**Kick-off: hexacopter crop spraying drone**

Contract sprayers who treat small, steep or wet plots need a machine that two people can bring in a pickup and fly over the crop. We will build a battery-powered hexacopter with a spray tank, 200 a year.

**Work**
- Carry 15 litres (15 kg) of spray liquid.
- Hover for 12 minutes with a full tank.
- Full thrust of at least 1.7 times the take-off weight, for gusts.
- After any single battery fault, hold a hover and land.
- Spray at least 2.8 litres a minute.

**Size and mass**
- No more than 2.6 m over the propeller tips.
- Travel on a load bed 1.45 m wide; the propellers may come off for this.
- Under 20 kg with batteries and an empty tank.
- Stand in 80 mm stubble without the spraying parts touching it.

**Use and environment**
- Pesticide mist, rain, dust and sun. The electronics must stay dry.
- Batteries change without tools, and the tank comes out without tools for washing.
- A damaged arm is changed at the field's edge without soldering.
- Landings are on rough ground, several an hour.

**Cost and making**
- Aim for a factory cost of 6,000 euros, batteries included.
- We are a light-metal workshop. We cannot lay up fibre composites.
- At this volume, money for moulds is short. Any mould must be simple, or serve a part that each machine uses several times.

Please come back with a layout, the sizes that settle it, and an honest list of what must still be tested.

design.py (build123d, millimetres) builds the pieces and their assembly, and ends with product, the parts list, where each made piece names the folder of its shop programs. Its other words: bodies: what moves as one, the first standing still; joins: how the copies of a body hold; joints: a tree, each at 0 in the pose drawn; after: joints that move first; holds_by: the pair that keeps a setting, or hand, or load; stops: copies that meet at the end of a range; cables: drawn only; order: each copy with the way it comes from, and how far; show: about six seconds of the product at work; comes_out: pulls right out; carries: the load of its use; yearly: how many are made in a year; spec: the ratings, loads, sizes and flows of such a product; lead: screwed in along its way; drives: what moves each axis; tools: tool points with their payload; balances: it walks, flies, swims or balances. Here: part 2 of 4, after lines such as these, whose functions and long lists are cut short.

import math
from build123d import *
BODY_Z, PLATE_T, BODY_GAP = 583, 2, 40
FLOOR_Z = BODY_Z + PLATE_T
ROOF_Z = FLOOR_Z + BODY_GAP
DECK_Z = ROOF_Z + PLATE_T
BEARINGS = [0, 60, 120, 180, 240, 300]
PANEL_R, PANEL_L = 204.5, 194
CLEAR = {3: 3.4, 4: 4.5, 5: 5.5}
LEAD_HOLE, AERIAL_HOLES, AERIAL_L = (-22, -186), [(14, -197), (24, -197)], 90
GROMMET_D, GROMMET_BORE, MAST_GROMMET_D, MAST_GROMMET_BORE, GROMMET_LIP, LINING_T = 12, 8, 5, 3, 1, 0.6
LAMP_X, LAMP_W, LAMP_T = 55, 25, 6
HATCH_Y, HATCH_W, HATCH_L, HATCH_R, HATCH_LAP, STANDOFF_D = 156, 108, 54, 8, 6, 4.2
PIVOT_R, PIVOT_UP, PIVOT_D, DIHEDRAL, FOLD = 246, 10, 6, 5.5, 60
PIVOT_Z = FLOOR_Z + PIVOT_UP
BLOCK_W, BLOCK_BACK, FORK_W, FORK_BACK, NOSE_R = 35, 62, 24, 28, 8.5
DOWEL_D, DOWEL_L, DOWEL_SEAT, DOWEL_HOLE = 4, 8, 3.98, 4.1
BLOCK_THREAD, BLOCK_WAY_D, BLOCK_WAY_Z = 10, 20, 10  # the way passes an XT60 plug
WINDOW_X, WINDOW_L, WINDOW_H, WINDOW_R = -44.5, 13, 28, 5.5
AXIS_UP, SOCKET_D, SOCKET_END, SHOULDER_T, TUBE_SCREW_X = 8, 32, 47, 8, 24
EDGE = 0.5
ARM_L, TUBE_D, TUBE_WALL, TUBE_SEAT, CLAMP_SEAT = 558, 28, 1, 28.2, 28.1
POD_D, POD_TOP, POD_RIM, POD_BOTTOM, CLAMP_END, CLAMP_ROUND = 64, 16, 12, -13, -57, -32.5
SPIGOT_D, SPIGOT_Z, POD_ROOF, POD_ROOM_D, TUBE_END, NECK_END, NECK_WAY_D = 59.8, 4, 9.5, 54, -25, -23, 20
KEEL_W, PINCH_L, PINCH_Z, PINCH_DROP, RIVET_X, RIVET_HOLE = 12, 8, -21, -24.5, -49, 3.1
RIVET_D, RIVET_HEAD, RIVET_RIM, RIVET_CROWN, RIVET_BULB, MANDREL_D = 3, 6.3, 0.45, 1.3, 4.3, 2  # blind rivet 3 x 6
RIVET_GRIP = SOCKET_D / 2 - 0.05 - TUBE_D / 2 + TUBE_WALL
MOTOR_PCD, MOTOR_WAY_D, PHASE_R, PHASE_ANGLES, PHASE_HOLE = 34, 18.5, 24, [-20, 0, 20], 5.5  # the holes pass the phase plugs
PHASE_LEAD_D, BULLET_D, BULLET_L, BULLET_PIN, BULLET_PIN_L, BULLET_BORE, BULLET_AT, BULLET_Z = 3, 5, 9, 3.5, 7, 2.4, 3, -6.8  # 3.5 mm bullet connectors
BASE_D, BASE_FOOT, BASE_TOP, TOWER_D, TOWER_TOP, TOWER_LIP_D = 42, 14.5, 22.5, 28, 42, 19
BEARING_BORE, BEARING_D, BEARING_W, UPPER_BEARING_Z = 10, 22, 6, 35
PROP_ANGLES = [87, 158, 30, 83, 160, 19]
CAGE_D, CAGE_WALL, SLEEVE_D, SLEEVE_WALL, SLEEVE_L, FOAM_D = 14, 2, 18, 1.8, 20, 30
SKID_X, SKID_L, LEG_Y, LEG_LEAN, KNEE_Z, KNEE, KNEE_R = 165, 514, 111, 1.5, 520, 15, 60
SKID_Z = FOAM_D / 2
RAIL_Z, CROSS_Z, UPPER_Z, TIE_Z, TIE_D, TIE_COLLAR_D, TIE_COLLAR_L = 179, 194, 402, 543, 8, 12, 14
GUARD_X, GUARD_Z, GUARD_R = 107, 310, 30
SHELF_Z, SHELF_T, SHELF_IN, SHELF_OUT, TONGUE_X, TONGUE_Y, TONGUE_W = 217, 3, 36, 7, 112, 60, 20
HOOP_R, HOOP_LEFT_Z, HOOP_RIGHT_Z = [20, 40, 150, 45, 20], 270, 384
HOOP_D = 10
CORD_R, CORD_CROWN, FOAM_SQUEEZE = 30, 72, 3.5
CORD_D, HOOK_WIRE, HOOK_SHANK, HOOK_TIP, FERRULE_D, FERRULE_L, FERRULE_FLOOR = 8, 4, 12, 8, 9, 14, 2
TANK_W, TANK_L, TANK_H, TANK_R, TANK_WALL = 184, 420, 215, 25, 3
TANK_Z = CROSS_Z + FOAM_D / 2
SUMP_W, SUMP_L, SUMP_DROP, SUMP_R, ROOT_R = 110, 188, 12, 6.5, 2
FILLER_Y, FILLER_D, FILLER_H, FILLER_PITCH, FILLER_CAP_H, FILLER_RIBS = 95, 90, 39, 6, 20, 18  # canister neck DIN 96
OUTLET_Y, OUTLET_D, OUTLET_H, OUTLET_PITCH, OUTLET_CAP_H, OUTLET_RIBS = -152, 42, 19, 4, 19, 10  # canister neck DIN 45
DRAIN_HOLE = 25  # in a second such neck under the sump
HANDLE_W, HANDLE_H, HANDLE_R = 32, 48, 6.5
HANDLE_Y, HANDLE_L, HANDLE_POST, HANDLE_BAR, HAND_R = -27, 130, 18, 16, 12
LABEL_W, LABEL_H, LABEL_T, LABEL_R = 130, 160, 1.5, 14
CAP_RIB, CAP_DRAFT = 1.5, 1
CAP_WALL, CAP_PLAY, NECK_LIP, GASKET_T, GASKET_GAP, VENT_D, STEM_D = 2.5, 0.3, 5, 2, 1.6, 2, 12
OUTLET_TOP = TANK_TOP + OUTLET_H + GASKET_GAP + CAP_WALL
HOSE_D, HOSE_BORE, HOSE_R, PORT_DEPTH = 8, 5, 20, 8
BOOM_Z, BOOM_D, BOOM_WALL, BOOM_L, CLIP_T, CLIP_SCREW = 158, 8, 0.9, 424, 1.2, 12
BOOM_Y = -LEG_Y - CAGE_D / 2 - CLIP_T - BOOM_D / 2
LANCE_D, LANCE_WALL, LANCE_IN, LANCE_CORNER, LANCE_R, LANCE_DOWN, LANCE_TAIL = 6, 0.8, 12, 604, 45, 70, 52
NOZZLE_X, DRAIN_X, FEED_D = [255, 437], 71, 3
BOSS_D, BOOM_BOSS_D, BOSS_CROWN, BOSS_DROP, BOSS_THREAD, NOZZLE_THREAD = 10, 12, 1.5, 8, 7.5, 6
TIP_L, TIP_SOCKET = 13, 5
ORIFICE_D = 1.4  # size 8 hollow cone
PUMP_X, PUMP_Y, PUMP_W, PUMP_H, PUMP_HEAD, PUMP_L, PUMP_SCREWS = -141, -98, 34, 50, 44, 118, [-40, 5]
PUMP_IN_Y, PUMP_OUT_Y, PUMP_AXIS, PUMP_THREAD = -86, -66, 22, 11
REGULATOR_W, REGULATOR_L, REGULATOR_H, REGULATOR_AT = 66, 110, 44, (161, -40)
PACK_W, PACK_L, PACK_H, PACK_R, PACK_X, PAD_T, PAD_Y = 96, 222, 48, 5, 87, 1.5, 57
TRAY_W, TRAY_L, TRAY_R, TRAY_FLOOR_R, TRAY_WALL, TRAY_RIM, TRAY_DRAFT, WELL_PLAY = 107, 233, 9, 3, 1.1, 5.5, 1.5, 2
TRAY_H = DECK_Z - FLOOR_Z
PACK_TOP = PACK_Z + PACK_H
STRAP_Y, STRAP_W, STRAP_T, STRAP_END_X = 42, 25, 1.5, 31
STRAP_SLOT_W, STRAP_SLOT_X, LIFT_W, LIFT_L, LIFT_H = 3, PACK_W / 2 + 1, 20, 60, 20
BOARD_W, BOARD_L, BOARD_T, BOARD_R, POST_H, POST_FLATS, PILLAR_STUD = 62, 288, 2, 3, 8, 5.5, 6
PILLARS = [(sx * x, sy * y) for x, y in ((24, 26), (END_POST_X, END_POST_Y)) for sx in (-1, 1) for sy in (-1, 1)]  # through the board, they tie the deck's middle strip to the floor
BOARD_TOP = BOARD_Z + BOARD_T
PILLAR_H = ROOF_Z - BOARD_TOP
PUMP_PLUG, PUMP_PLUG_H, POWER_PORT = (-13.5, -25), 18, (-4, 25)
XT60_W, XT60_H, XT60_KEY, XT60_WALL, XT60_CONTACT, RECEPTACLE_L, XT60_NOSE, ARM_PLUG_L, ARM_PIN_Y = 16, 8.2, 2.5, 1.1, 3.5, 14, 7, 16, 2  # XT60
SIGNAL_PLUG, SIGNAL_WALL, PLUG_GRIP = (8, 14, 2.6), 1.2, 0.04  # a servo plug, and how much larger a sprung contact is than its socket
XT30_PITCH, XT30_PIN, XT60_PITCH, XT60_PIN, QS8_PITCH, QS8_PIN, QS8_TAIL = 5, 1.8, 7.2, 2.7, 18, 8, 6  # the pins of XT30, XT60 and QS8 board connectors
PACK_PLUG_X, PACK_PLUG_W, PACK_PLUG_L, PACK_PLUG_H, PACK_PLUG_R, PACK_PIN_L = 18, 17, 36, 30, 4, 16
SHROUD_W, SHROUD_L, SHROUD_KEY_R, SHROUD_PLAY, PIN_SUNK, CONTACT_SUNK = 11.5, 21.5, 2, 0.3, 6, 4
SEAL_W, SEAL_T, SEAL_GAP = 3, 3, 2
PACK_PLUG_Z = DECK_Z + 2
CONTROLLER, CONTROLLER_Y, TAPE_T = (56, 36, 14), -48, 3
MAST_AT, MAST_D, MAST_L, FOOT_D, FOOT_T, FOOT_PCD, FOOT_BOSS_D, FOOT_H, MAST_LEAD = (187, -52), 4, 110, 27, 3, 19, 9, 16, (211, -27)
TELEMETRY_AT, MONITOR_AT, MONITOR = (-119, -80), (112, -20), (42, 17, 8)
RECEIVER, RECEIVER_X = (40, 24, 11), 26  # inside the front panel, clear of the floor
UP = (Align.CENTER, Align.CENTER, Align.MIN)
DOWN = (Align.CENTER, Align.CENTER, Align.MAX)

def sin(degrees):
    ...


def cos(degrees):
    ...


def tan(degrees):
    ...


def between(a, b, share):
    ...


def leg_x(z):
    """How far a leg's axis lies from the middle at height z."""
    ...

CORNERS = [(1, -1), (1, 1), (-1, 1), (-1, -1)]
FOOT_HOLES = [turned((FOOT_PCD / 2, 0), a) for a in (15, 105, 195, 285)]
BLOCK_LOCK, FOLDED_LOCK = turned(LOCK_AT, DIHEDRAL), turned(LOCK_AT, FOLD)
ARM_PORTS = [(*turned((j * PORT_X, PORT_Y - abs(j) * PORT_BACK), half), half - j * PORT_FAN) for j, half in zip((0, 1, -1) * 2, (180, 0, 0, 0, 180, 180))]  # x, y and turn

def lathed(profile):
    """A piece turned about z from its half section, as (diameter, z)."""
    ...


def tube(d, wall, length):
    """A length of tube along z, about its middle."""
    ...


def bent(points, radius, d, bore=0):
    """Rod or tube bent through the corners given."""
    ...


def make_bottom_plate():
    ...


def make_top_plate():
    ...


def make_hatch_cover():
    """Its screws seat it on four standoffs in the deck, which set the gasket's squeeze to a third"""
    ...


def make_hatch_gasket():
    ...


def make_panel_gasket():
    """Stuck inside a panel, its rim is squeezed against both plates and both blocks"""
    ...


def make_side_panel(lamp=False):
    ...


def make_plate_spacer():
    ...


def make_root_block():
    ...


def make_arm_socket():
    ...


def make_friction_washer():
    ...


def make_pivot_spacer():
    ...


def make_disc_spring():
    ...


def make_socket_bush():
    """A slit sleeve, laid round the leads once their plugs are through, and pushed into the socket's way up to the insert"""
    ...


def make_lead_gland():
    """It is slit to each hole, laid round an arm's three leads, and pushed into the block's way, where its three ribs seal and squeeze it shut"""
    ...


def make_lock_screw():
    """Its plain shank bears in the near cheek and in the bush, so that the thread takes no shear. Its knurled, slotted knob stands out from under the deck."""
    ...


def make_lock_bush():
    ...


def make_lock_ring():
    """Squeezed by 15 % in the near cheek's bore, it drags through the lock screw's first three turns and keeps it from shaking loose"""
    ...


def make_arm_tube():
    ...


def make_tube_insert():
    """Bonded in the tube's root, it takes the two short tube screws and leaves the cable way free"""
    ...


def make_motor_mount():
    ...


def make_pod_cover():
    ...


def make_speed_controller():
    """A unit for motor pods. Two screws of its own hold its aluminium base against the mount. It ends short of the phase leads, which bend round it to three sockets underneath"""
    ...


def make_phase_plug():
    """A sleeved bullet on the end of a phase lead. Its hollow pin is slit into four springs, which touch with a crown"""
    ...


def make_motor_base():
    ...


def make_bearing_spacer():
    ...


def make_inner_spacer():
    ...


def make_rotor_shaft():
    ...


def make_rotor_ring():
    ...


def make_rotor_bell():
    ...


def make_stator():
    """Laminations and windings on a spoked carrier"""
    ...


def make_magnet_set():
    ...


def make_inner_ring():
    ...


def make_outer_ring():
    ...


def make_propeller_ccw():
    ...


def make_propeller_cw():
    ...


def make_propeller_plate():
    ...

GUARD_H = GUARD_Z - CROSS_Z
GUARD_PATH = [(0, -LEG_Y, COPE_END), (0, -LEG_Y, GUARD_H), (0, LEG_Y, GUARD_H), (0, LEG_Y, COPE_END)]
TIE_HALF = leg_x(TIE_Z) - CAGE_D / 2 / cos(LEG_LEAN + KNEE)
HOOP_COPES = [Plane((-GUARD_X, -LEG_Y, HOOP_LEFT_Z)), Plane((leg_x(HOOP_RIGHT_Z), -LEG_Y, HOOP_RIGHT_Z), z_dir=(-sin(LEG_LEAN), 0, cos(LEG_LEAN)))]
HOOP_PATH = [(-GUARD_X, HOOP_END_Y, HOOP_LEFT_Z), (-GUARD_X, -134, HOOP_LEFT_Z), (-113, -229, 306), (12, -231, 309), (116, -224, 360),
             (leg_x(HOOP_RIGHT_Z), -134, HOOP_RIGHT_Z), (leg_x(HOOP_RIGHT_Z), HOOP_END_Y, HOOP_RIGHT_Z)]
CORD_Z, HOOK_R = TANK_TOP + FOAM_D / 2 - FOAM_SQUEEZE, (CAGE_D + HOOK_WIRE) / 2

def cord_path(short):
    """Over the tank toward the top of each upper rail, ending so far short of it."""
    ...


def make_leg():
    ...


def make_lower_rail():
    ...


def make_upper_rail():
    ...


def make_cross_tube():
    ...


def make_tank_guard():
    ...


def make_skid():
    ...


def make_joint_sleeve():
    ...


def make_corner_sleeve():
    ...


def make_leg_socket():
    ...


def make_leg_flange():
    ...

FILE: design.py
def make_tie_rod():
    lean = TIE_D * tan(LEG_LEAN + KNEE)
    with BuildPart() as rod:
        with BuildSketch(Plane.YZ):
            Circle(TIE_D / 2)
            Circle(TIE_D / 2 - CAGE_WALL, mode=Mode.SUBTRACT)
        extrude(amount=TIE_HALF + TIE_D, both=True)
        with BuildSketch(Plane.XZ):  # mitred to the legs
            Polygon((-TIE_HALF - lean, -TIE_D), (TIE_HALF + lean, -TIE_D), (TIE_HALF - lean, TIE_D), (lean - TIE_HALF, TIE_D), align=None)
        extrude(amount=TIE_D, both=True, mode=Mode.INTERSECT)
    return rod.part


def make_tie_collar():
    return tube(TIE_COLLAR_D, SLEEVE_WALL, TIE_COLLAR_L)


SHELF_X = leg_x(SHELF_Z + SHELF_T / 2)


def make_shelf():
    """Carries the pump on the left and its regulator on the right; two tongues hold their leads"""
    with BuildPart() as shelf:
        with BuildSketch():
            with Locations(((SHELF_OUT + 3 - SHELF_IN) / 2, 0)):
                RectangleRounded(SHELF_IN + SHELF_OUT + 3, 2 * LEG_Y - 2, 2)
            with Locations((TONGUE_X - SHELF_X, -TONGUE_Y), (TONGUE_X - SHELF_X, TONGUE_Y)):
                SlotCenterPoint((TONGUE_W / 2, 0), (0, 0), TONGUE_W)
                Circle(GROMMET_D / 2, mode=Mode.SUBTRACT)
            with Locations((0, -LEG_Y), (0, LEG_Y)):
                Circle(CAGE_D / 2 + 0.2, mode=Mode.SUBTRACT)
            with Locations(*[(-PUMP_X - SHELF_X, side * y) for y in PUMP_SCREWS for side in (-1, 1)]):
                Circle(CLEAR[4] / 2, mode=Mode.SUBTRACT)
            with Locations((-PUMP_X - SHELF_X - 5, -PUMP_OUT_Y)):
                Circle(HOSE_D / 2 + 2, mode=Mode.SUBTRACT)
        extrude(amount=SHELF_T)
    return shelf.part


def make_front_hoop():
    blank = bent(HOOP_PATH, HOOP_R, HOOP_D)
    with BuildPart() as hoop:
        add(blank)
        with Locations(*HOOP_COPES):
            Cylinder(CAGE_D / 2, 2 * HOOP_D, mode=Mode.SUBTRACT)
    return hoop.part


def make_top_hoop():
    """A shock cord through the tank's handle. Stretched by a fifth, it pulls with 80 N and holds the tank in its cradle; it is unhooked by hand"""
    return bent(cord_path(HOOK_SHANK + FERRULE_FLOOR), CORD_R, CORD_D)


def make_hoop_hook():
    """Crimped on the cord's end, it goes half round an upper rail"""
    with BuildPart() as hook:
        with BuildLine(Plane.XZ) as wire:
            CenterArc((0, 0), HOOK_R, -90, 180)
            Line((-HOOK_TIP, -HOOK_R), (0, -HOOK_R))
            Line((0, HOOK_R), (-HOOK_SHANK, HOOK_R))
        end = Plane((-HOOK_SHANK, 0, HOOK_R), z_dir=(-1, 0, 0))
        with BuildSketch(end):
            Circle(HOOK_WIRE / 2)
        sweep(path=wire.line)
        with Locations(end):
            Cylinder(FERRULE_D / 2, FERRULE_L, align=UP)
        with Locations(end.offset(FERRULE_FLOOR)):
            Cylinder(CORD_D / 2, FERRULE_L, align=UP, mode=Mode.SUBTRACT)
    return hook.part


# Foam sleeves are cut and slit with a knife, laid round their tubes by hand and glued shut
FOAM_WALL = (FOAM_D - CAGE_D - 0.1) / 2
FOAM_LENGTHS = dict(end=SKID_L / 2 - LEG_Y - SLEEVE_L / 2 - 1, middle=2 * LEG_Y - SLEEVE_L - 8, saddle=2 * GUARD_X - SLEEVE_L - 12, short=22, post=52, half=82)
GUARD_FOAM_PATH = [(0, -LEG_Y, HOOP_LEFT_Z + HOOP_D / 2 + 2 - CROSS_Z), *GUARD_PATH[1:3], (0, LEG_Y, SLEEVE_D / 2 + 3)]
HOOP_FOAM_PATH = [between(HOOP_PATH[1], HOOP_PATH[2], 0.06), *HOOP_PATH[2:-2], between(HOOP_PATH[-2], HOOP_PATH[-3], 0.06)]
TOP_FOAM_PATH = cord_path(HOOK_SHANK - 1)


def make_foam(kind):
    return tube(FOAM_D, FOAM_WALL, FOAM_LENGTHS[kind])


def make_guard_foam():
    return bent(GUARD_FOAM_PATH, GUARD_R, FOAM_D, CAGE_D + 0.1)


def make_hoop_foam():
    return bent(HOOP_FOAM_PATH, HOOP_R[1:-1], FOAM_D, HOOP_D + 0.1)


def make_top_foam():
    return bent(TOP_FOAM_PATH, CORD_R, FOAM_D, CORD_D + 0.1)


def tie_loop(bundle, width, thickness, head):
    with BuildPart() as tie:
        Cylinder(bundle / 2 + thickness, width)
        with Locations((bundle / 2 + 0.3, 0)):
            Box(*head, align=(Align.MIN, Align.CENTER, Align.CENTER))
        Hole(bundle / 2)
    return tie.part


def make_cable_tie():
    """Drawn tight, so that it sinks into the foam."""
    return tie_loop(FOAM_D - 2.6, 3.6, 1.2, (4.6, 6.4, 6.2))


def make_lead_tie():
    """Lies on a grommet and takes the pull off the leads' ends"""
    return tie_loop(GROMMET_BORE - 0.4, 2.5, 1, (3.6, 5, 4.7))


def make_skid_plug():
    """Its three ribs are squeezed in the tube."""
    stem, rib = CAGE_D - 2 * CAGE_WALL - 1.6, CAGE_D - 2 * CAGE_WALL + 0.5
    ribs = [corner for z in (-2, -5, -8) for corner in ((stem, z), (rib, z), (rib, z - 0.8), (stem, z - 2))]
    return lathed([(0, 2.5), (CAGE_D - 2, 2.5), (CAGE_D, 1.5), (CAGE_D, 0), (stem, 0), *ribs, (0, -10)])


# Tank
NECKS = [(FILLER_Y, FILLER_D, FILLER_H, FILLER_PITCH), (OUTLET_Y, OUTLET_D, OUTLET_H, OUTLET_PITCH)]
DRAIN_MOUTH = Pos(0, 0, -SUMP_DROP - OUTLET_H) * Rot(180, 0, 0)


def neck_thread(neck, pitch, in_cap=False):
    """One and a half turns of coarse thread under a neck's mouth at z = 0. The cap's thread bears on its lower flank."""
    high = pitch / 3
    foot, crest = (neck / 2 + high + CAP_PLAY + 0.3, neck / 2 + CAP_PLAY) if in_cap else (neck / 2 - 0.3, neck / 2 + high)
    start, turn = (-2.2 * pitch, 270) if in_cap else (-2.3 * pitch, 90)
    with BuildPart() as ridge:
        with BuildLine() as helix:
            Helix(pitch, 1.5 * pitch, neck / 2, center=(0, 0, start))
        with BuildSketch(Plane.XZ), Locations((0, start)):
            Polygon((foot, -0.31 * pitch), (crest, -0.11 * pitch), (crest, 0.11 * pitch), (foot, 0.31 * pitch), align=None)
        sweep(path=helix.line, is_frenet=True)
    return ridge.part.rotate(Axis.Z, turn)


def tank_handle(wall=0):
    """A hollow arch on the tank's centre line; its feet reach into the tank."""
    with BuildPart() as handle:
        with BuildSketch(Plane.YZ), Locations((HANDLE_Y, TANK_H)):
            RectangleRounded(HANDLE_L - 2 * wall, 2 * (HANDLE_H - wall), HAND_R + HANDLE_BAR - wall)
            RectangleRounded(HANDLE_L - 2 * (HANDLE_POST - wall), 2 * (HANDLE_H - HANDLE_BAR + wall), HAND_R + wall, mode=Mode.SUBTRACT)
        extrude(amount=HANDLE_W / 2 - wall, both=True)
        fillet(handle.faces().filter_by(Plane.YZ).edges(), HANDLE_R - wall)
    return handle.part


def tank_body(wall=0):
    """The tank's outside, or with wall the room in it."""
    handle = tank_handle(wall)
    with BuildPart() as body:
        with Locations((0, 0, wall)):
            Box(TANK_W - 2 * wall, TANK_L - 2 * wall, TANK_H - 2 * wall, align=UP)
        fillet(body.edges(), TANK_R - wall)
        with Locations((0, 0, wall - SUMP_DROP)):  # the sump lies between the cross tubes and locates the tank
            Box(SUMP_W - 2 * wall, SUMP_L - 2 * wall, 2 * SUMP_DROP, align=UP)
        fillet(body.edges().filter_by_position(Axis.Z, -SUMP_DROP, wall - 1), SUMP_R - wall)
        floor = body.faces().filter_by(Plane.XY).sort_by(Axis.Z)[1]
        fillet(floor.inner_wires()[0].edges(), ROOT_R + wall)
        with Locations((0, 0, 2 * wall - SUMP_DROP)):  # drain neck
            Cylinder(OUTLET_D / 2 - wall, OUTLET_H + wall, align=DOWN)
        sump = body.faces().filter_by(Plane.XY).sort_by(Axis.Z)[1]
        fillet(sump.inner_wires()[0].edges(), ROOT_R + wall)
        with BuildSketch(Plane.XZ.offset(TANK_L / 2 - wall)), Locations((0, TANK_H / 2)):  # label panel
            RectangleRounded(LABEL_W - wall, LABEL_H - wall, LABEL_R)
        extrude(amount=LABEL_T, taper=60)
        add(handle)
        for y, d, h, _ in NECKS:
            with Locations((0, y, TANK_H - 2 * wall)):
                Cylinder(d / 2 - wall, h + wall, align=UP)
        roof = body.faces().filter_by(Plane.XY).filter_by_position(Axis.Z, TANK_H - wall - 0.01, TANK_H - wall + 0.01)[0]
        fillet(roof.inner_wires().edges(), ROOT_R + wall)
    return body.part


def tank_outside():
    body, threads = tank_body(), [Pos(0, y, TANK_H + h) * neck_thread(d, pitch) for y, d, h, pitch in NECKS]
    drain_thread = DRAIN_MOUTH * neck_thread(OUTLET_D, OUTLET_PITCH)
    with BuildPart() as outside:
        add([body, *threads, drain_thread])
    return outside.part


def make_tank():
    outside, room = tank_outside(), tank_body(TANK_WALL)
    with BuildPart() as tank:
        add(outside)
        add(room, mode=Mode.SUBTRACT)
        for y, d, h, _ in NECKS:
            with Locations((0, y, TANK_H + h)):
                Cylinder(d / 2 - NECK_LIP, 2 * TANK_WALL + 1, mode=Mode.SUBTRACT)
        with Locations(DRAIN_MOUTH):
            Cylinder(DRAIN_HOLE / 2, 2 * TANK_WALL + 1, mode=Mode.SUBTRACT)
    return tank.part


def make_cap(neck, pitch, height, ribs, hole=0):
    """Its top is at z = 0."""
    bore, slope = neck / 2 + pitch / 3 + CAP_PLAY, height * tan(CAP_DRAFT)
    radius, ridge = bore + CAP_WALL - 0.5, Pos(0, 0, -CAP_WALL - GASKET_GAP) * neck_thread(neck, pitch, in_cap=True)
    with BuildPart() as cap:
        Cone(radius + slope, radius, height, align=DOWN)
        fillet(cap.edges().group_by(Axis.Z)[-1], 1.5)
        with Locations((0, 0, -2)), PolarLocations(radius - 0.4, ribs, 90 / ribs):
            Cone(CAP_RIB + 0.4 + slope, CAP_RIB + 0.4, height - 2, align=DOWN)
        for seat, below in ((neck / 2, 0), (bore, GASKET_GAP - 0.4)):  # the gasket's seat, and the skirt
            with Locations((0, 0, -CAP_WALL - below)):
                Cylinder(seat, height, align=DOWN, mode=Mode.SUBTRACT)
        add(ridge)
        if hole:
            Hole(hole / 2)
    return cap.part


def make_filler_cap():
    return make_cap(FILLER_D, FILLER_PITCH, FILLER_CAP_H, FILLER_RIBS, VENT_D)


def make_outlet_cap():
    return make_cap(OUTLET_D, OUTLET_PITCH, OUTLET_CAP_H, OUTLET_RIBS, STEM_D + 0.3)


def make_drain_cap():
    """Taken off by hand, it empties the sump"""
    return make_cap(OUTLET_D, OUTLET_PITCH, OUTLET_CAP_H, OUTLET_RIBS)


def make_gasket(neck):
    with BuildPart() as gasket:
        Cylinder(neck / 2 + 0.3, GASKET_T, align=UP)
        Hole(neck / 2 - NECK_LIP)
    return gasket.part


# Spray line
FITTING_PORT = Plane((3, 0, 26), z_dir=(0.25, 0, 1))
TEE_Y = BOOM_Y + BOOM_D / 2 + BOSS_DROP + 12
PUMP_Z = SHELF_Z + SHELF_T
STRAINER_AT = (0, -50, TANK_Z - SUMP_DROP + TANK_WALL)
LANCE_PATH = [(BOOM_L / 2 - LANCE_IN, 0, 0), (LANCE_CORNER, 0, 0), (LANCE_CORNER + LANCE_TAIL * cos(LANCE_DOWN), 0, -LANCE_TAIL * sin(LANCE_DOWN))]


def make_outlet_fitting():
    """Bulkhead cock; the socket in its front takes the key. It is drawn open and in one piece"""
    with BuildPart() as fitting:
        Cylinder(10, 8, align=UP)
        Cylinder(STEM_D / 2, 14, align=DOWN)
        with Locations((0, 0, 16)):
            Sphere(13)
            with Locations(Plane.XZ):
                Cylinder(7.5, 15, align=UP)
        with Locations(FITTING_PORT):
            Cylinder(7, 20)
        with Locations(Plane.XZ.offset(15)), Locations((0, 16)):
            Cylinder(4.5, 7, align=DOWN, mode=Mode.SUBTRACT)
        with Locations((0, 0, -14)):
            Cylinder(HOSE_BORE / 2, 32, align=UP, mode=Mode.SUBTRACT)
            Cylinder(HOSE_D / 2, PORT_DEPTH, align=UP, mode=Mode.SUBTRACT)
        with Locations(FITTING_PORT.offset(10)):
            Cylinder(HOSE_BORE / 2, 22, align=DOWN, mode=Mode.SUBTRACT)
            Cylinder(HOSE_D / 2, PORT_DEPTH, align=DOWN, mode=Mode.SUBTRACT)
    return fitting.part


def make_strainer():
    """Lies in the sump"""
    with BuildPart() as strainer:
        Cylinder(12, 10, align=UP)
        Cylinder(6.5, 22, align=UP)
        with Locations((0, 0, 5)), PolarLocations(0, 3):
            Cylinder(2.5, 30, rotation=(0, 90, 0), mode=Mode.SUBTRACT)
        with Locations((0, 0, 22)):
            Cylinder(HOSE_BORE / 2 + 0.5, 18, align=DOWN, mode=Mode.SUBTRACT)
            Cylinder(HOSE_D / 2, PORT_DEPTH, align=DOWN, mode=Mode.SUBTRACT)
    return strainer.part


def make_dip_hose():
    x, y, z = STRAINER_AT
    return bent([(0, OUTLET_Y, OUTLET_TOP - 14 + PORT_DEPTH), (0, OUTLET_Y, 380), (x, y, 260), (x, y, z + 22 - PORT_DEPTH)], 50, HOSE_D, HOSE_BORE)


def make_suction_hose():
    start = FITTING_PORT.offset(10 - PORT_DEPTH).origin + (0, OUTLET_Y, OUTLET_TOP)
    return bent([start, start + FITTING_PORT.z_dir * 38, (-42, -144, 499), (-84, -130, 464), (-118, -113, 413), (-137, -97, 360), (PUMP_X, PUMP_IN_Y, 310),
                 (PUMP_X, PUMP_IN_Y, PUMP_Z + PUMP_H + 8 - PORT_DEPTH)], HOSE_R, HOSE_D, HOSE_BORE)


def make_delivery_hose():
    return bent([(PUMP_X + 5, PUMP_OUT_Y, PUMP_Z + PORT_DEPTH), (PUMP_X + 5, PUMP_OUT_Y, BOOM_Z), (-95, TEE_Y, BOOM_Z), (PORT_DEPTH - 33, TEE_Y, BOOM_Z)], HOSE_R, HOSE_D, HOSE_BORE)


def make_boom_tube():
    with BuildPart() as boom:
        with BuildSketch(Plane.YZ):
            Circle(BOOM_D / 2)
            Circle(BOOM_D / 2 - BOOM_WALL, mode=Mode.SUBTRACT)
        extrude(amount=BOOM_L / 2, both=True)
        with Locations((-DRAIN_X, 0), (DRAIN_X, 0), Rot(90, 0, 0)):
            Cylinder(FEED_D / 2 + 0.5, BOOM_D, align=DOWN, mode=Mode.SUBTRACT)
    return boom.part


def make_lance():
    blank = bent(LANCE_PATH, LANCE_R, LANCE_D, LANCE_D - 2 * LANCE_WALL)
    with BuildPart() as lance:
        add(blank)
        with Locations(*[(x, 0) for x in NOZZLE_X]):
            Cylinder(FEED_D / 2, LANCE_D, align=DOWN, mode=Mode.SUBTRACT)
    return lance.part


def make_boss(d, pipe):
    """Slid on its pipe and brazed; tapped M6 from below."""
    with BuildPart() as boss:
        with Locations((0, 0, pipe / 2 + BOSS_CROWN)):
            Cylinder(d / 2, pipe + BOSS_CROWN + BOSS_DROP, align=DOWN)
        chamfer(boss.edges().group_by(Axis.Z)[-1], EDGE)
        with Locations(Plane.YZ):
            Hole(pipe / 2 + 0.05)
        Cylinder(2.5, pipe / 2 + BOSS_DROP, align=DOWN, mode=Mode.SUBTRACT)
        with Locations((0, 0, -pipe / 2 - BOSS_DROP)):
            Cylinder(3, BOSS_THREAD, align=UP, mode=Mode.SUBTRACT)
    return boss.part


def make_nozzle_boss():
    return make_boss(BOSS_D, LANCE_D)


def make_boom_boss():
    return make_boss(BOOM_BOSS_D, BOOM_D)


def make_tip_boss():
    low = TIP_SOCKET - TIP_L
    return lathed([(LANCE_D + 0.1, TIP_SOCKET), (BOSS_D - 1, TIP_SOCKET), (BOSS_D, TIP_SOCKET - EDGE), (BOSS_D, low), (6, low), (6, low + BOSS_THREAD), (5, low + BOSS_THREAD), (5, 0), (LANCE_D + 0.1, 0)])


def make_nozzle():
    """Its round orifice sprays a hollow cone, so that it may seat at any angle. The two inner ones have a core for 40 degrees, and pass the skids, which lie 30 degrees off their axes."""
    with BuildPart() as nozzle:
        Cylinder(3, NOZZLE_THREAD, align=UP)
        Cylinder(8, 6, align=DOWN)
        chamfer(nozzle.edges().filter_by(GeomType.CIRCLE).filter_by(lambda e: e.radius > 7), 1)
        Box(14, 20, 20, mode=Mode.INTERSECT)  # spanner flats
        with Locations((0, 0, -6)):
            Cone(3, 4.5, 2.5, align=DOWN)
        with Locations((0, 0, NOZZLE_THREAD)):
            Cylinder(1.6, 10, align=DOWN, mode=Mode.SUBTRACT)
        Hole(ORIFICE_D / 2)
    return nozzle.part


def make_drain_plug():
    with BuildPart() as plug:
        Cylinder(3, NOZZLE_THREAD, align=UP)
        Cylinder(7, 2, align=DOWN)
        with BuildSketch(Plane.XY.offset(-2)):
            RegularPolygon(1.5, 6, major_radius=False)
        extrude(amount=2.5, mode=Mode.SUBTRACT)
    return plug.part


def make_inlet_tee():
    """The hose goes into its left end; the right end holds the bleed plug."""
    with BuildPart() as tee:
        Cylinder(3, NOZZLE_THREAD, align=UP)
        Cylinder(5.5, 12, align=DOWN)
        with Locations(Plane.YZ), Locations((0, -12)):
            Cylinder(6, 66)
            with Locations((0, 0, -27), (0, 0, 27)):
                Cylinder(7, 10)
            with Locations((0, 0, -33)):
                Cylinder(HOSE_BORE / 2, 50, align=UP, mode=Mode.SUBTRACT)
                Cylinder(HOSE_D / 2, PORT_DEPTH, align=UP, mode=Mode.SUBTRACT)
        with Locations((0, 0, NOZZLE_THREAD)):
            Cylinder(2, NOZZLE_THREAD + 12, align=DOWN, mode=Mode.SUBTRACT)
    return tee.part


def make_boom_clip():
    """P-clip for 8 mm, drawn shut a little closer than the tube."""
    radius = BOOM_D / 2
    with BuildPart() as clip:
        with BuildSketch(Plane.XZ):
            with Locations((0, radius + CLIP_T)):
                Circle(radius + CLIP_T)
            Rectangle(CLIP_SCREW + 5, 2 * CLIP_T, align=(Align.MIN, Align.MIN))
            with Locations((0, radius + CLIP_T)):
                Circle(radius - 0.1, mode=Mode.SUBTRACT)
        extrude(amount=5, both=True)
        with Locations((CLIP_SCREW, 0)):
            Hole(2.2)
    return clip.part


def make_pump():
    """Valve head in front, motor behind, on one foot."""
    with BuildPart() as pump:
        with Locations((0, PUMP_Y + PUMP_HEAD / 2)):
            Box(PUMP_W, PUMP_HEAD, PUMP_H, align=UP)
        fillet(pump.edges().filter_by(Axis.Y), 4)
        with Locations((0, PUMP_Y + PUMP_L / 2)):
            Box(PUMP_W - 12, PUMP_L - 8, 12, align=UP)
        with Locations(Plane.XZ.offset(-PUMP_Y)), Locations((0, PUMP_AXIS + 5)):
            with Locations((0, 0, -PUMP_HEAD)):
                Cylinder(PUMP_W / 2 - 0.5, PUMP_L - PUMP_HEAD, align=DOWN)
            with Locations((0, -12)):  # pressure screw
                Cylinder(3, 2, align=UP)
            with Locations((0, 0, -PUMP_HEAD - 2)):  # room for the armature
                Cylinder(3.05, PUMP_L - PUMP_HEAD - 4, align=DOWN, mode=Mode.SUBTRACT)
            with Locations((0, 0, -PUMP_HEAD - 14)):
                Cylinder(12.5, 46, align=DOWN, mode=Mode.SUBTRACT)
        with Locations((0, PUMP_IN_Y, PUMP_H)):
            Cylinder(7, 8, align=UP)
        with Locations((0, PUMP_IN_Y, PUMP_H + 8)):
            Cylinder(HOSE_BORE / 2, 30, align=DOWN, mode=Mode.SUBTRACT)
            Cylinder(HOSE_D / 2, PORT_DEPTH, align=DOWN, mode=Mode.SUBTRACT)
        with Locations((5, PUMP_OUT_Y, 0)):
            Cylinder(HOSE_BORE / 2, 26, align=UP, mode=Mode.SUBTRACT)
            Cylinder(HOSE_D / 2, PORT_DEPTH, align=UP, mode=Mode.SUBTRACT)
        with Locations((0, (PUMP_IN_Y + PUMP_OUT_Y) / 2, PUMP_AXIS + 5)):  # pumping chamber
            Box(20, 28, 10, mode=Mode.SUBTRACT)
        with Locations(*[(0, y) for y in PUMP_SCREWS]):
            Cylinder(2, PUMP_THREAD, align=UP, mode=Mode.SUBTRACT)
    return pump.part


def make_pump_armature():
    with BuildPart() as armature:
        with Locations((0, 0, -2.1)):
            Cylinder(3, PUMP_L - PUMP_HEAD - 4.2, align=DOWN)
        with Locations((0, 0, -15)):
            Cylinder(12, 44, align=DOWN)
    return armature.part


def make_pump_regulator():
    with BuildPart() as unit:
        Box(REGULATOR_W, REGULATOR_L, REGULATOR_H, align=UP)
        fillet(unit.edges().filter_by(Axis.Y), 6)
        with Locations((0, 0, REGULATOR_H)), GridLocations(7, 0, 6, 1):  # fins
            Box(3.5, REGULATOR_L, 14, mode=Mode.SUBTRACT)
        with Locations(*[(-PUMP_X - REGULATOR_AT[0], y - REGULATOR_AT[1]) for y in PUMP_SCREWS]):
            Cylinder(2, PUMP_THREAD, align=UP, mode=Mode.SUBTRACT)
    return unit.part


# Supply and control
def case(width, length, height, radius):
    with BuildPart() as unit:
        Box(width, length, height, align=UP)
        fillet(unit.edges().filter_by(Axis.Z), radius)
    return unit.part


def make_battery_pack():
    with BuildPart() as pack:
        Box(PACK_W, PACK_L, PACK_H, align=UP)
        fillet(pack.edges(), PACK_R)
    return pack.part


def tray_body(wall=0):
    """The tray's outside, or with wall the room in it."""
    with BuildPart() as body:
        with BuildSketch(Plane.XY.offset(TRAY_H + wall)):
            RectangleRounded(TRAY_W - 2 * wall, TRAY_L - 2 * wall, TRAY_R - wall)
        extrude(amount=-TRAY_H, taper=TRAY_DRAFT)
        fillet(body.edges().group_by(Axis.Z)[0], TRAY_FLOOR_R - wall)
        with Locations((0, 0, TRAY_H + wall)):
            Box(TRAY_W + 2 * TRAY_RIM, TRAY_L + 2 * TRAY_RIM, TRAY_WALL, align=UP)
        fillet(body.faces().filter_by(Plane.XY).sort_by(Axis.Z)[1].inner_wires()[0].edges(), WELL_PLAY + wall)
    return body.part


def make_battery_tray():
    """Lines a well and keeps spray out of the body. It drains through its strap slots"""
    outside, room = tray_body(), tray_body(TRAY_WALL)
    with BuildPart() as tray:
        add(outside)
        add(room, mode=Mode.SUBTRACT)
        with BuildSketch(), Locations((STRAP_SLOT_X, -STRAP_Y), (STRAP_SLOT_X, STRAP_Y)):
            SlotCenterToCenter(STRAP_W + 1, STRAP_SLOT_W, rotation=90)
        extrude(amount=TRAY_FLOOR_R, mode=Mode.SUBTRACT)
    return tray.part


def make_battery_pad():
    return case(PACK_W - 14, 2 * PAD_Y - LIFT_W - 6, PAD_T, 5)


def make_lifting_strap():
    """A webbing loop round the pack, whose slack stands over it as a handle"""
    with BuildPart() as strap:
        with BuildSketch(Plane.XZ) as band:
            half = [(PACK_W / 2, 0), (PACK_W / 2, PACK_H), (LIFT_L / 2, PACK_H + LIFT_H)]
            Polygon(*half, *[(-x, z) for x, z in half[::-1]], align=None)
            inside = fillet(band.vertices(), PACK_R)
            offset(amount=STRAP_T)
            add(inside, mode=Mode.SUBTRACT)
        extrude(amount=LIFT_W / 2, both=True)
    return strap.part


def make_controller_pad():
    return case(CONTROLLER[0] - 2, CONTROLLER[1] - 4, TAPE_T, 3)


def make_battery_strap():
    """Goes round both packs and the bottom plate; its pull loop and its buckle end stand up."""
    width, height = 2 * PACK_X + PACK_W, PACK_TOP - BODY_Z
    with BuildPart() as strap:
        with BuildSketch(Plane.XZ) as band:
            with Locations((0, height / 2)):
                Rectangle(width + 2 * STRAP_T, height + 2 * STRAP_T)
                fillet(band.vertices().group_by(Axis.Y)[-1], PACK_R + STRAP_T)
        extrude(amount=STRAP_W / 2, both=True)
        with BuildSketch(Plane.XZ) as inside:
            with Locations((0, height / 2)):
                Rectangle(width, height)
            fillet(inside.vertices().group_by(Axis.Y)[-1], PACK_R)
        extrude(amount=STRAP_W, both=True, mode=Mode.SUBTRACT)
        for lean, length, thick in ((-21, 56, 18), (22, 40, 12)):
            with BuildSketch(Plane(Pos(STRAP_END_X, 0, height + 4.8) * Rot(0, lean, 0) * Plane.YZ.location)), Locations((0, length / 2)):
                SlotOverall(length, thick, rotation=90)
                SlotOverall(length - 2 * STRAP_T, thick - 2 * STRAP_T, rotation=90, mode=Mode.SUBTRACT)
            extrude(amount=STRAP_W / 2, both=True)
        with Locations((STRAP_END_X, 0, height + 0.5)):  # buckle
            Box(STRAP_W + 2, STRAP_W + 4, 8, align=UP)
    return strap.part


def make_distribution_board():
    with BuildPart() as board:
        with BuildSketch():
            RectangleRounded(BOARD_W, BOARD_L, BOARD_R)
            with Locations(*PILLARS):
                Circle(1.6, mode=Mode.SUBTRACT)
            with GridLocations(2 * PACK_PLUG_X, QS8_PITCH, 2, 2):
                Circle(QS8_TAIL / 2, mode=Mode.SUBTRACT)
            with Locations(*[Pos(x, y) * Rot(0, 0, turn) for x, y, turn in ARM_PORTS]), Locations((0, ARM_PIN_Y)), GridLocations(XT60_PITCH, 0, 2, 1):
                Circle(XT60_PIN / 2, mode=Mode.SUBTRACT)
            with Locations(PUMP_PLUG), GridLocations(XT30_PITCH, 0, 2, 1):
                Circle(XT30_PIN / 2, mode=Mode.SUBTRACT)
        extrude(amount=BOARD_T)
    return board.part


def xt60_section(inset=0):
    """Keyed by a bevel on its minus side."""
    with BuildSketch() as section:
        Polygon((-XT60_W / 2, 0), (XT60_W / 2, 0), (XT60_W / 2, XT60_H - XT60_KEY), (XT60_W / 2 - XT60_KEY, XT60_H), (-XT60_W / 2, XT60_H), align=None)
        if inset:
            offset(amount=-inset, kind=Kind.INTERSECTION)
    return section.sketch


def make_arm_receptacle():
    """The XT60's live half, on the board, has the sunk contacts"""
    body, nose = xt60_section(), xt60_section(XT60_WALL + 0.1)
    with BuildPart() as receptacle:
        for section, length in ((body, RECEPTACLE_L), (nose, RECEPTACLE_L + XT60_NOSE)):
            with BuildSketch(Plane.XZ):
                add(section)
            extrude(amount=-length)
        with Locations(Plane.XZ.offset(-RECEPTACLE_L)), Locations((0, XT60_H / 2)), GridLocations(XT60_PITCH, 0, 2, 1):
            Cylinder(XT60_CONTACT / 2, XT60_NOSE, align=DOWN, mode=Mode.SUBTRACT)
    return receptacle.part


def make_arm_plug():
    """The XT60's half on an arm's leads"""
    body, mouth = xt60_section(), xt60_section(XT60_WALL)
    with BuildPart() as plug:
        for section, length, mode in ((body, ARM_PLUG_L, Mode.ADD), (mouth, XT60_NOSE, Mode.SUBTRACT)):
            with BuildSketch(Plane.XZ):
                add(section)
            extrude(amount=-length, mode=mode)
        with Locations(Plane.XZ.offset(-EDGE)), Locations((0, XT60_H / 2)), GridLocations(XT60_PITCH, 0, 2, 1):  # sprung pins
            Cylinder((XT60_CONTACT + PLUG_GRIP) / 2, XT60_NOSE, align=DOWN)
        with Locations((0, ARM_PLUG_L - 4.5, XT60_H)), GridLocations(0, 2.5, 1, 3):  # grip
            Box(9, 1.2, 1.2, mode=Mode.SUBTRACT)
    return plug.part

def make_signal_socket():
    """Ends an extension lead from the flight controller, and is taped on its arm's receptacle"""
    width, length, height = SIGNAL_PLUG
    with BuildPart() as socket:
        Box(width + 2 * SIGNAL_WALL, length, height + 2 * SIGNAL_WALL, align=(Align.CENTER, Align.MAX, Align.CENTER))
        Box(width - PLUG_GRIP, length, height - PLUG_GRIP, mode=Mode.SUBTRACT)
    return socket.part


def make_signal_plug():
    """Its key is left undrawn"""
    with BuildPart() as plug:
        Box(*SIGNAL_PLUG)
    return plug.part


def shroud_plan(play=0):
    """A shroud round each contact of the battery plug: the square one on plus is the key."""
    with BuildSketch() as plan:
        with Locations((0, QS8_PITCH / 2)):
            RectangleRounded(SHROUD_W + play, SHROUD_W + play, SHROUD_KEY_R + play / 2)
        with Locations((0, -QS8_PITCH / 2)):
            Circle((SHROUD_W + play) / 2)
    return plan.sketch


def make_battery_socket():
    """The QS8's male half stands on the board and reaches through the deck. Each pin is sunk in a well of its own, since the other pack keeps it live"""
    wells, top = shroud_plan(SHROUD_PLAY), PACK_PLUG_Z - BOARD_TOP
    with BuildPart() as socket:
        with BuildSketch():
            RectangleRounded(PACK_PLUG_W, PACK_PLUG_L, PACK_PLUG_R)
        extrude(amount=top)
        with BuildSketch(Plane.XY.offset(ROOF_Z - SEAL_GAP - BOARD_TOP)):  # flange for the gasket
            RectangleRounded(PACK_PLUG_W + 2 * SEAL_W, PACK_PLUG_L + 2 * SEAL_W, PACK_PLUG_R + SEAL_W)
        extrude(amount=-2)
        with BuildSketch(Plane.XY.offset(top)):
            add(wells)
        extrude(amount=-PIN_SUNK - PACK_PIN_L, mode=Mode.SUBTRACT)
        with Locations((0, 0, top - PIN_SUNK)), GridLocations(0, QS8_PITCH, 1, 2):  # sprung pins
            Cylinder((QS8_PIN + PLUG_GRIP) / 2, PACK_PIN_L, align=DOWN)
    return socket.part


def make_socket_gasket():
    """Squeezed by a third between the socket's flange and the deck"""
    with BuildPart() as gasket:
        with BuildSketch():
            RectangleRounded(PACK_PLUG_W + 2 * SEAL_W, PACK_PLUG_L + 2 * SEAL_W, PACK_PLUG_R + SEAL_W)
            RectangleRounded(PACK_PLUG_W, PACK_PLUG_L, PACK_PLUG_R, mode=Mode.SUBTRACT)
        extrude(amount=SEAL_T)
    return gasket.part


def make_battery_plug():
    """The QS8's female, anti-spark half, on the pack's leads. Its contacts lie sunk in two insulating shrouds, and its whole grip stands above the deck."""
    shrouds = shroud_plan()
    with BuildPart() as plug:
        with BuildSketch():
            RectangleRounded(PACK_PLUG_W, PACK_PLUG_L, PACK_PLUG_R)
        extrude(amount=PACK_PLUG_H)
        with Locations(*[(0, 0, z) for z in range(10, PACK_PLUG_H, 4)]), GridLocations(PACK_PLUG_W, 0, 2, 1):  # grip
            Box(2, QS8_PITCH + 4, 2, mode=Mode.SUBTRACT)
        with BuildSketch():
            add(shrouds)
        extrude(amount=-SHROUD_L)
        with Locations(Pos(0, 0, -SHROUD_L) * Rot(180, 0, 0)), GridLocations(0, QS8_PITCH, 1, 2):
            CounterBoreHole(QS8_PIN / 2, QS8_PIN / 2 + SHROUD_PLAY, CONTACT_SUNK, PACK_PIN_L + EDGE)
    return plug.part


def make_pump_plug():
    """XT30 board socket and its keyed plug, drawn as one"""
    return case(10.2, 5.4, PUMP_PLUG_H, 1.5)


def make_flight_controller():
    return case(*CONTROLLER, 4)


def make_receiver():
    return case(*RECEIVER, 2)


def make_cell_monitor():
    return case(*MONITOR, 3)


def make_status_lamp():
    with BuildPart() as lamp:
        Box(LAMP_W, LAMP_W, LAMP_T, align=UP)
        fillet(lamp.edges().filter_by(Axis.Z), 4)
        fillet(lamp.edges().group_by(Axis.Z)[-1], 1.5)
    return lamp.part


def make_telemetry_radio():
    return lathed([(0, 0), (26, 0), (26, -8), (6, -10), (6, -54), (22, -56), (25, -59), (25, -65), (20, -68), (0, -68)])


def make_aerial():
    return lathed([(0, 1.5), (6, 1.5), (6, 0), (CLEAR[3], 0), (CLEAR[3], -PLATE_T - 2), (2.4, -PLATE_T - 3), (2.4, -AERIAL_L), (0, -AERIAL_L)])


def make_satellite_antenna():
    return lathed([(0, 9), (30, 8.5), (43, 7), (46, 5), (44, 3), (12, 0), (8, -6), (MAST_D + 0.1, -6), (MAST_D + 0.1, 0), (0, 0)])


def make_mast():
    with BuildPart() as mast:
        Cylinder(MAST_D / 2, MAST_L, align=UP)
    return mast.part


FOOT_PROFILE = [(FOOT_BOSS_D - 1, FOOT_H), (FOOT_BOSS_D, FOOT_H - EDGE), (FOOT_BOSS_D, FOOT_T), (FOOT_D, FOOT_T), (FOOT_D, 0)]


def make_mast_foot():
    blank = lathed([(MAST_D + 0.1, FOOT_H), *FOOT_PROFILE, (MAST_D + 0.1, 0)])
    with BuildPart() as foot:
        add(blank)
        with Locations(*FOOT_HOLES):
            Hole(CLEAR[3] / 2)
    return foot.part


# Standard parts
def make_screw(d, length, cap=False):
    """ISO 7380 button head, or ISO 4762 cap head."""
    head, high, key = ({3: (5.5, 3, 2.5)} if cap else {2.5: (4.7, 1.4, 1.5), 3: (5.7, 1.65, 2), 4: (7.6, 2.2, 2.5)})[d]
    with BuildPart() as screw:
        with BuildSketch(Plane.XZ):
            crown = [(head / 2, 0.9 * high), (0.45 * head, high)] if cap else [(head / 2, 0.15 * high), (0.45 * head, 0.4 * high), (0.24 * head, high)]
            Polygon((0, -length), (0.39 * d, -length), (d / 2, 0.12 * d - length), (d / 2, 0), (head / 2, 0), *crown, (0, high), align=None)
        revolve(axis=Axis.Z)
        with BuildSketch(Plane.XY.offset(high)):
            RegularPolygon(key / 2, 6, major_radius=False)
        extrude(amount=-0.55 * high, mode=Mode.SUBTRACT)
    return screw.part


def make_nut(d):
    """ISO 10511 lock nut; M12 is the cock's plastic nut."""
    flats, hexagon, high = {3: (5.5, 2.4, 4), 4: (7, 3.2, 5), 5: (8, 4.7, 6.2), 12: (17, 10, 10)}[d]
    with BuildPart() as nut:
        with BuildSketch():
            RegularPolygon(flats / 2, 6, major_radius=False)
        extrude(amount=hexagon)
        Cylinder(0.46 * flats, high, align=UP)
        Hole(d / 2)
    return nut.part


def make_pivot_screw():
    """ISO 7379 shoulder screw, its shoulder's end on z = 0."""
    blank = lathed([(0, BLOCK_W + 4.5), (9.2, BLOCK_W + 4.5), (10, BLOCK_W + 4.1), (10, BLOCK_W), (PIVOT_D - 0.03, BLOCK_W), (PIVOT_D - 0.03, 0.2), (PIVOT_D - 0.4, 0), (3.86, 0), (3.86, -2.4), (5, -2.4), (5, -9), (4, -9.5), (0, -9.5)])
    with BuildPart() as screw:
        add(blank)
        with BuildSketch(Plane.XY.offset(BLOCK_W + 4.5)):
            RegularPolygon(1.5, 6, major_radius=False)
        extrude(amount=-2.4, mode=Mode.SUBTRACT)
    return screw.part


def make_washer(d, large=False):
    """ISO 7089, or the large ISO 7093."""
    bore, outside, thickness = ({4: (4.3, 12, 1)} if large else {4: (4.3, 9, 0.8), 5: (5.3, 10, 1)})[d]
    return lathed([(bore, 0), (outside, 0), (outside, thickness), (bore, thickness)])


def make_dowel():
    """ISO 2338."""
    with BuildPart() as dowel:
        Cylinder(DOWEL_D / 2, DOWEL_L, align=UP)
        chamfer(dowel.edges().filter_by(GeomType.CIRCLE), 0.4)
    return dowel.part


def make_hatch_standoff():
    """Self-clinching, flush with the deck's underside."""
    return lathed([(3, 0), (STANDOFF_D, 0), (STANDOFF_D, PLATE_T + SEAL_GAP), (3, PLATE_T + SEAL_GAP)])


def make_rivet():
    """Drawn as set through mount and tube."""
    bore, back = MANDREL_D / 2, -RIVET_GRIP
    with BuildPart() as body:
        with BuildSketch(Plane.XZ):
            with BuildLine():
                Polyline((RIVET_HEAD / 2, RIVET_RIM), (RIVET_HEAD / 2, 0), (RIVET_D / 2, 0), (RIVET_D / 2, back))
                Spline((RIVET_D / 2, back), (RIVET_BULB / 2, back - 0.4 * RIVET_D), (0.54 * RIVET_D, back - RIVET_D), tangents=((1, 0), (-0.2, -1)))
                Polyline((0.54 * RIVET_D, back - RIVET_D), (bore, back - RIVET_D), (bore, RIVET_CROWN))
                ThreePointArc((bore, RIVET_CROWN), (0.32 * RIVET_HEAD, RIVET_RIM + 0.72 * (RIVET_CROWN - RIVET_RIM)), (RIVET_HEAD / 2, RIVET_RIM))
            make_face()
        revolve(axis=Axis.Z)
    return body.part


def make_rivet_mandrel():
    top, tail = 0.3 * RIVET_CROWN, -RIVET_GRIP - RIVET_D
    with BuildPart() as mandrel:
        with Locations((0, 0, (top + tail) / 2)):
            Cylinder(MANDREL_D / 2, top - tail)
        with Locations((0, 0, tail - 0.2 * RIVET_D)):
            Cylinder(0.46 * RIVET_D, 0.4 * RIVET_D)
        fillet(mandrel.edges().group_by(Axis.Z)[0], 0.25 * RIVET_D)
    return mandrel.part


def make_grommet(d, bore, length):
    """Lines a cable's way: it is 0.3 tight, its flange stands on z = 0, and its bead springs out behind the far end."""
    return lathed([(bore, GROMMET_LIP), (d + 3, GROMMET_LIP), (d + 3, 0), (d + 0.3, 0), (d + 0.3, -length), (d + 0.8, -length - 0.1), (d - 0.4, -length - 1.5), (bore, -length - 1.5)])


def make_phase_sleeve():
    """It is slit, laid round a phase lead that is already through, and pushed up into the mount's hole, 0.2 tight"""
    tight, length = PHASE_HOLE + 0.2, POD_TOP - POD_ROOF
    return lathed([(PHASE_LEAD_D, length + GROMMET_LIP), (PHASE_HOLE - 1, length + GROMMET_LIP), (PHASE_HOLE + 0.4, length + 0.1), (tight, length), (tight, 0),
                   (PHASE_HOLE + 0.5, 0), (PHASE_HOLE + 0.5, -GROMMET_LIP), (PHASE_LEAD_D, -GROMMET_LIP)])


def standoff(length):
    with BuildPart() as post:
        Cylinder(0.59 * POST_FLATS, length, align=UP)
        chamfer(post.edges().filter_by(GeomType.CIRCLE), 0.08 * POST_FLATS)
        with BuildSketch():
            RegularPolygon(POST_FLATS / 2, 6, major_radius=False, rotation=30)
        extrude(amount=length, mode=Mode.INTERSECT)
    return post.part


def make_board_post():
    blank = standoff(POST_H)
    with BuildPart() as post:
        add(blank)
        Hole(1.5)
    return post.part


def make_deck_pillar():
    blank, stud = standoff(PILLAR_H), lathed([(0, 0), (2.35, 0), (2.35, -0.75), (3, -0.75), (3, 0.3 - PILLAR_STUD), (2.4, -PILLAR_STUD), (0, -PILLAR_STUD)])
    with BuildPart() as pillar:
        add([blank, stud])
        with Locations((0, 0, PILLAR_H)):
            Hole(1.5, PILLAR_STUD)
    return pillar.part


# Places
HINGES = [Rot(0, 0, b) * Pos(PIVOT_R, 0, PIVOT_Z) for b in BEARINGS]
ARMS = [h * Rot(0, -DIHEDRAL, 0) for h in HINGES]
PODS = [a * Pos(ARM_L, 0, AXIS_UP) for a in ARMS]
ROTORS = [p * Rot(0, 0, a - b) for p, a, b in zip(PODS, PROP_ANGLES, BEARINGS)]
SIDES = [Rot(0, 0, 0), Rot(0, 0, 180)]
FRAMES = [s * Pos(SKID_X, 0, SKID_Z) * Rot(0, -LEG_LEAN, 0) for s in SIDES]
LEGS = [f * Pos(0, y, 0) for f in FRAMES for y in (-LEG_Y, LEG_Y)]
GUARDS = [Pos(x, 0, CROSS_Z) for x in (GUARD_X, -GUARD_X)]
LANCES = [Pos(0, BOOM_Y, BOOM_Z) * s for s in SIDES]
TIPS = [l * Pos(LANCE_PATH[-1]) * Rot(0, LANCE_DOWN - 90, 0) for l in LANCES]
CLIPS = [Pos(s * leg_x(BOOM_Z - CLIP_SCREW), -LEG_Y - CAGE_D / 2, BOOM_Z) * Rot(90, 0, 0) * Rot(0, 0, -90) for s in (1, -1)]
FLIP, TO_FRONT, TO_REAR, TO_RIGHT = Rot(180, 0, 0), Rot(90, 0, 0), Rot(-90, 0, 0), Rot(0, 90, 0)
TIES = [*[g * Pos(0, -LEG_Y, z) * Rot(0, 0, turn) for g, turn in zip(GUARDS, (60, 120)) for z in (20, 58)],
        *[g * Pos(0, 40, GUARD_H) * TO_FRONT * Rot(0, 0, turn) for g, turn in zip(GUARDS, (0, 180))],
        *[Pos(x, -LEG_Y, CROSS_Z) * TO_RIGHT * Rot(0, 0, 60) for x in (133, -133)],
        *[f * Pos(0, y, (RAIL_Z - SKID_Z) / cos(LEG_LEAN)) * TO_FRONT * Rot(0, 0, -60) for f in FRAMES for y in (-88, 88)]]

TONGUES = [Pos(sx * TONGUE_X, sy * TONGUE_Y, SHELF_Z + SHELF_T) for sx, sy in CORNERS]
RIVETS = [p * Pos(RIVET_X, 0, 0) * side * Pos(0, 0, SOCKET_D / 2 - 0.05) for p in PODS for side in (TO_FRONT, TO_REAR)]
LOCKS = [h * Pos(BLOCK_LOCK[0], -BLOCK_W / 2, BLOCK_LOCK[1]) * TO_FRONT for h in HINGES]
HATCHES = [Pos(0, side * HATCH_Y, DECK_Z) for side in (1, -1)]
PORTS = [Pos(x, y, BOARD_TOP) * Rot(0, 0, turn) for x, y, turn in ARM_PORTS]
SIGNAL_PORTS = [p * Pos(0, RECEPTACLE_L, XT60_H + SIGNAL_WALL + SIGNAL_PLUG[2] / 2) for p in PORTS]
DRAIN_CAP = Pos(0, 0, TANK_Z) * DRAIN_MOUTH * Pos(0, 0, GASKET_GAP + CAP_WALL)


def up_leg(z):
    return Pos(0, 0, (z - SKID_Z) / cos(LEG_LEAN))


if __name__ == "__main__":
    panel, spacer, block, socket, lock, bush = make_side_panel(), make_plate_spacer(), make_root_block(), make_arm_socket(), make_lock_screw(), make_lock_bush()
    arm, mount, cover, esc, base, stator = make_arm_tube(), make_motor_mount(), make_pod_cover(), make_speed_controller(), make_motor_base(), make_stator()
    inner, outer, distance, inner_distance, shaft = make_inner_ring(), make_outer_ring(), make_bearing_spacer(), make_inner_spacer(), make_rotor_shaft()
    bell, ring, magnets, cw, ccw, prop_plate = make_rotor_bell(), make_rotor_ring(), make_magnet_set(), make_propeller_cw(), make_propeller_ccw(), make_propeller_plate()
    leg, skid, lower, upper, cross, guard, shelf = make_leg(), make_skid(), make_lower_rail(), make_upper_rail(), make_cross_tube(), make_tank_guard(), make_shelf()
    sleeve, corner, leg_socket, flange, tie_rod, collar = make_joint_sleeve(), make_corner_sleeve(), make_leg_socket(), make_leg_flange(), make_tie_rod(), make_tie_collar()
    foam = {kind: make_foam(kind) for kind in FOAM_LENGTHS}
    guard_foam, tie, skid_plug, hook, dowel, insert = make_guard_foam(), make_cable_tie(), make_skid_plug(), make_hoop_hook(), make_dowel(), make_tube_insert()
    phase_sleeve, phase_plug, friction, pivot_spacer, disc, gland = make_phase_sleeve(), make_phase_plug(), make_friction_washer(), make_pivot_spacer(), make_disc_spring(), make_lead_gland()
    hatch, hatch_seal, hatch_standoff, panel_seal, outlet_gasket = make_hatch_cover(), make_hatch_gasket(), make_hatch_standoff(), make_panel_gasket(), make_gasket(OUTLET_D)
    receptacle, signal_socket, signal_plug, socket_bush = make_arm_receptacle(), make_signal_socket(), make_signal_plug(), make_socket_bush()
    lance, boss, boom_boss, tip, nozzle, drain, clip = make_lance(), make_nozzle_boss(), make_boom_boss(), make_tip_boss(), make_nozzle(), make_drain_plug(), make_boom_clip()
    pack, pad, strap, arm_plug, pack_plug, post = make_battery_pack(), make_battery_pad(), make_battery_strap(), make_arm_plug(), make_battery_plug(), make_board_post()
    tray, lifter, monitor, pack_socket, seal, pillar = make_battery_tray(), make_lifting_strap(), make_cell_monitor(), make_battery_socket(), make_socket_gasket(), make_deck_pillar()
    m25x5, m3x5, m3x6, m3x8, m3x10 = (make_screw(*size) for size in ((2.5, 5), (3, 5), (3, 6), (3, 8), (3, 10)))
    m4x10, m4x12, m4x14, m4x25 = (make_screw(4, length) for length in (10, 12, 14, 25))
    cap3x6, cap3x12, cap3x16, large4 = *(make_screw(3, length, cap=True) for length in (6, 12, 16)), make_washer(4, large=True)
    nut3, nut4, nut5, washer4, washer5, pivot, rivet = make_nut(3), make_nut(4), make_nut(5), make_washer(4), make_washer(5), make_pivot_screw(), make_rivet()
    mandrel, lock_ring, shelf_grommet, lead_tie, aerial = make_rivet_mandrel(), make_lock_ring(), make_grommet(GROMMET_D, GROMMET_BORE, SHELF_T), make_lead_tie(), make_aerial()
    block_bush = make_grommet(BLOCK_WAY_D, BLOCK_WAY_D - 2 * LINING_T, BLOCK_BACK + WINDOW_X - WINDOW_L / 2)
    panels = [Rot(0, 0, b) * Pos(0, -PANEL_R, FLOOR_Z + BODY_GAP / 2) * TO_FRONT for b in BEARINGS]
    bearings = [p * Pos(0, 0, z) for p in PODS for z in (BASE_FOOT, UPPER_BEARING_Z)]
    boom, under_boom = Pos(0, BOOM_Y, BOOM_Z), Pos(0, 0, -BOOM_D / 2 - BOSS_DROP)
    assembly = Compound(children=[
        Pos(0, 0, BODY_Z) * make_bottom_plate(),  # Bottom plate-1
        Pos(0, 0, ROOF_Z) * make_top_plate(),  # Top plate-1
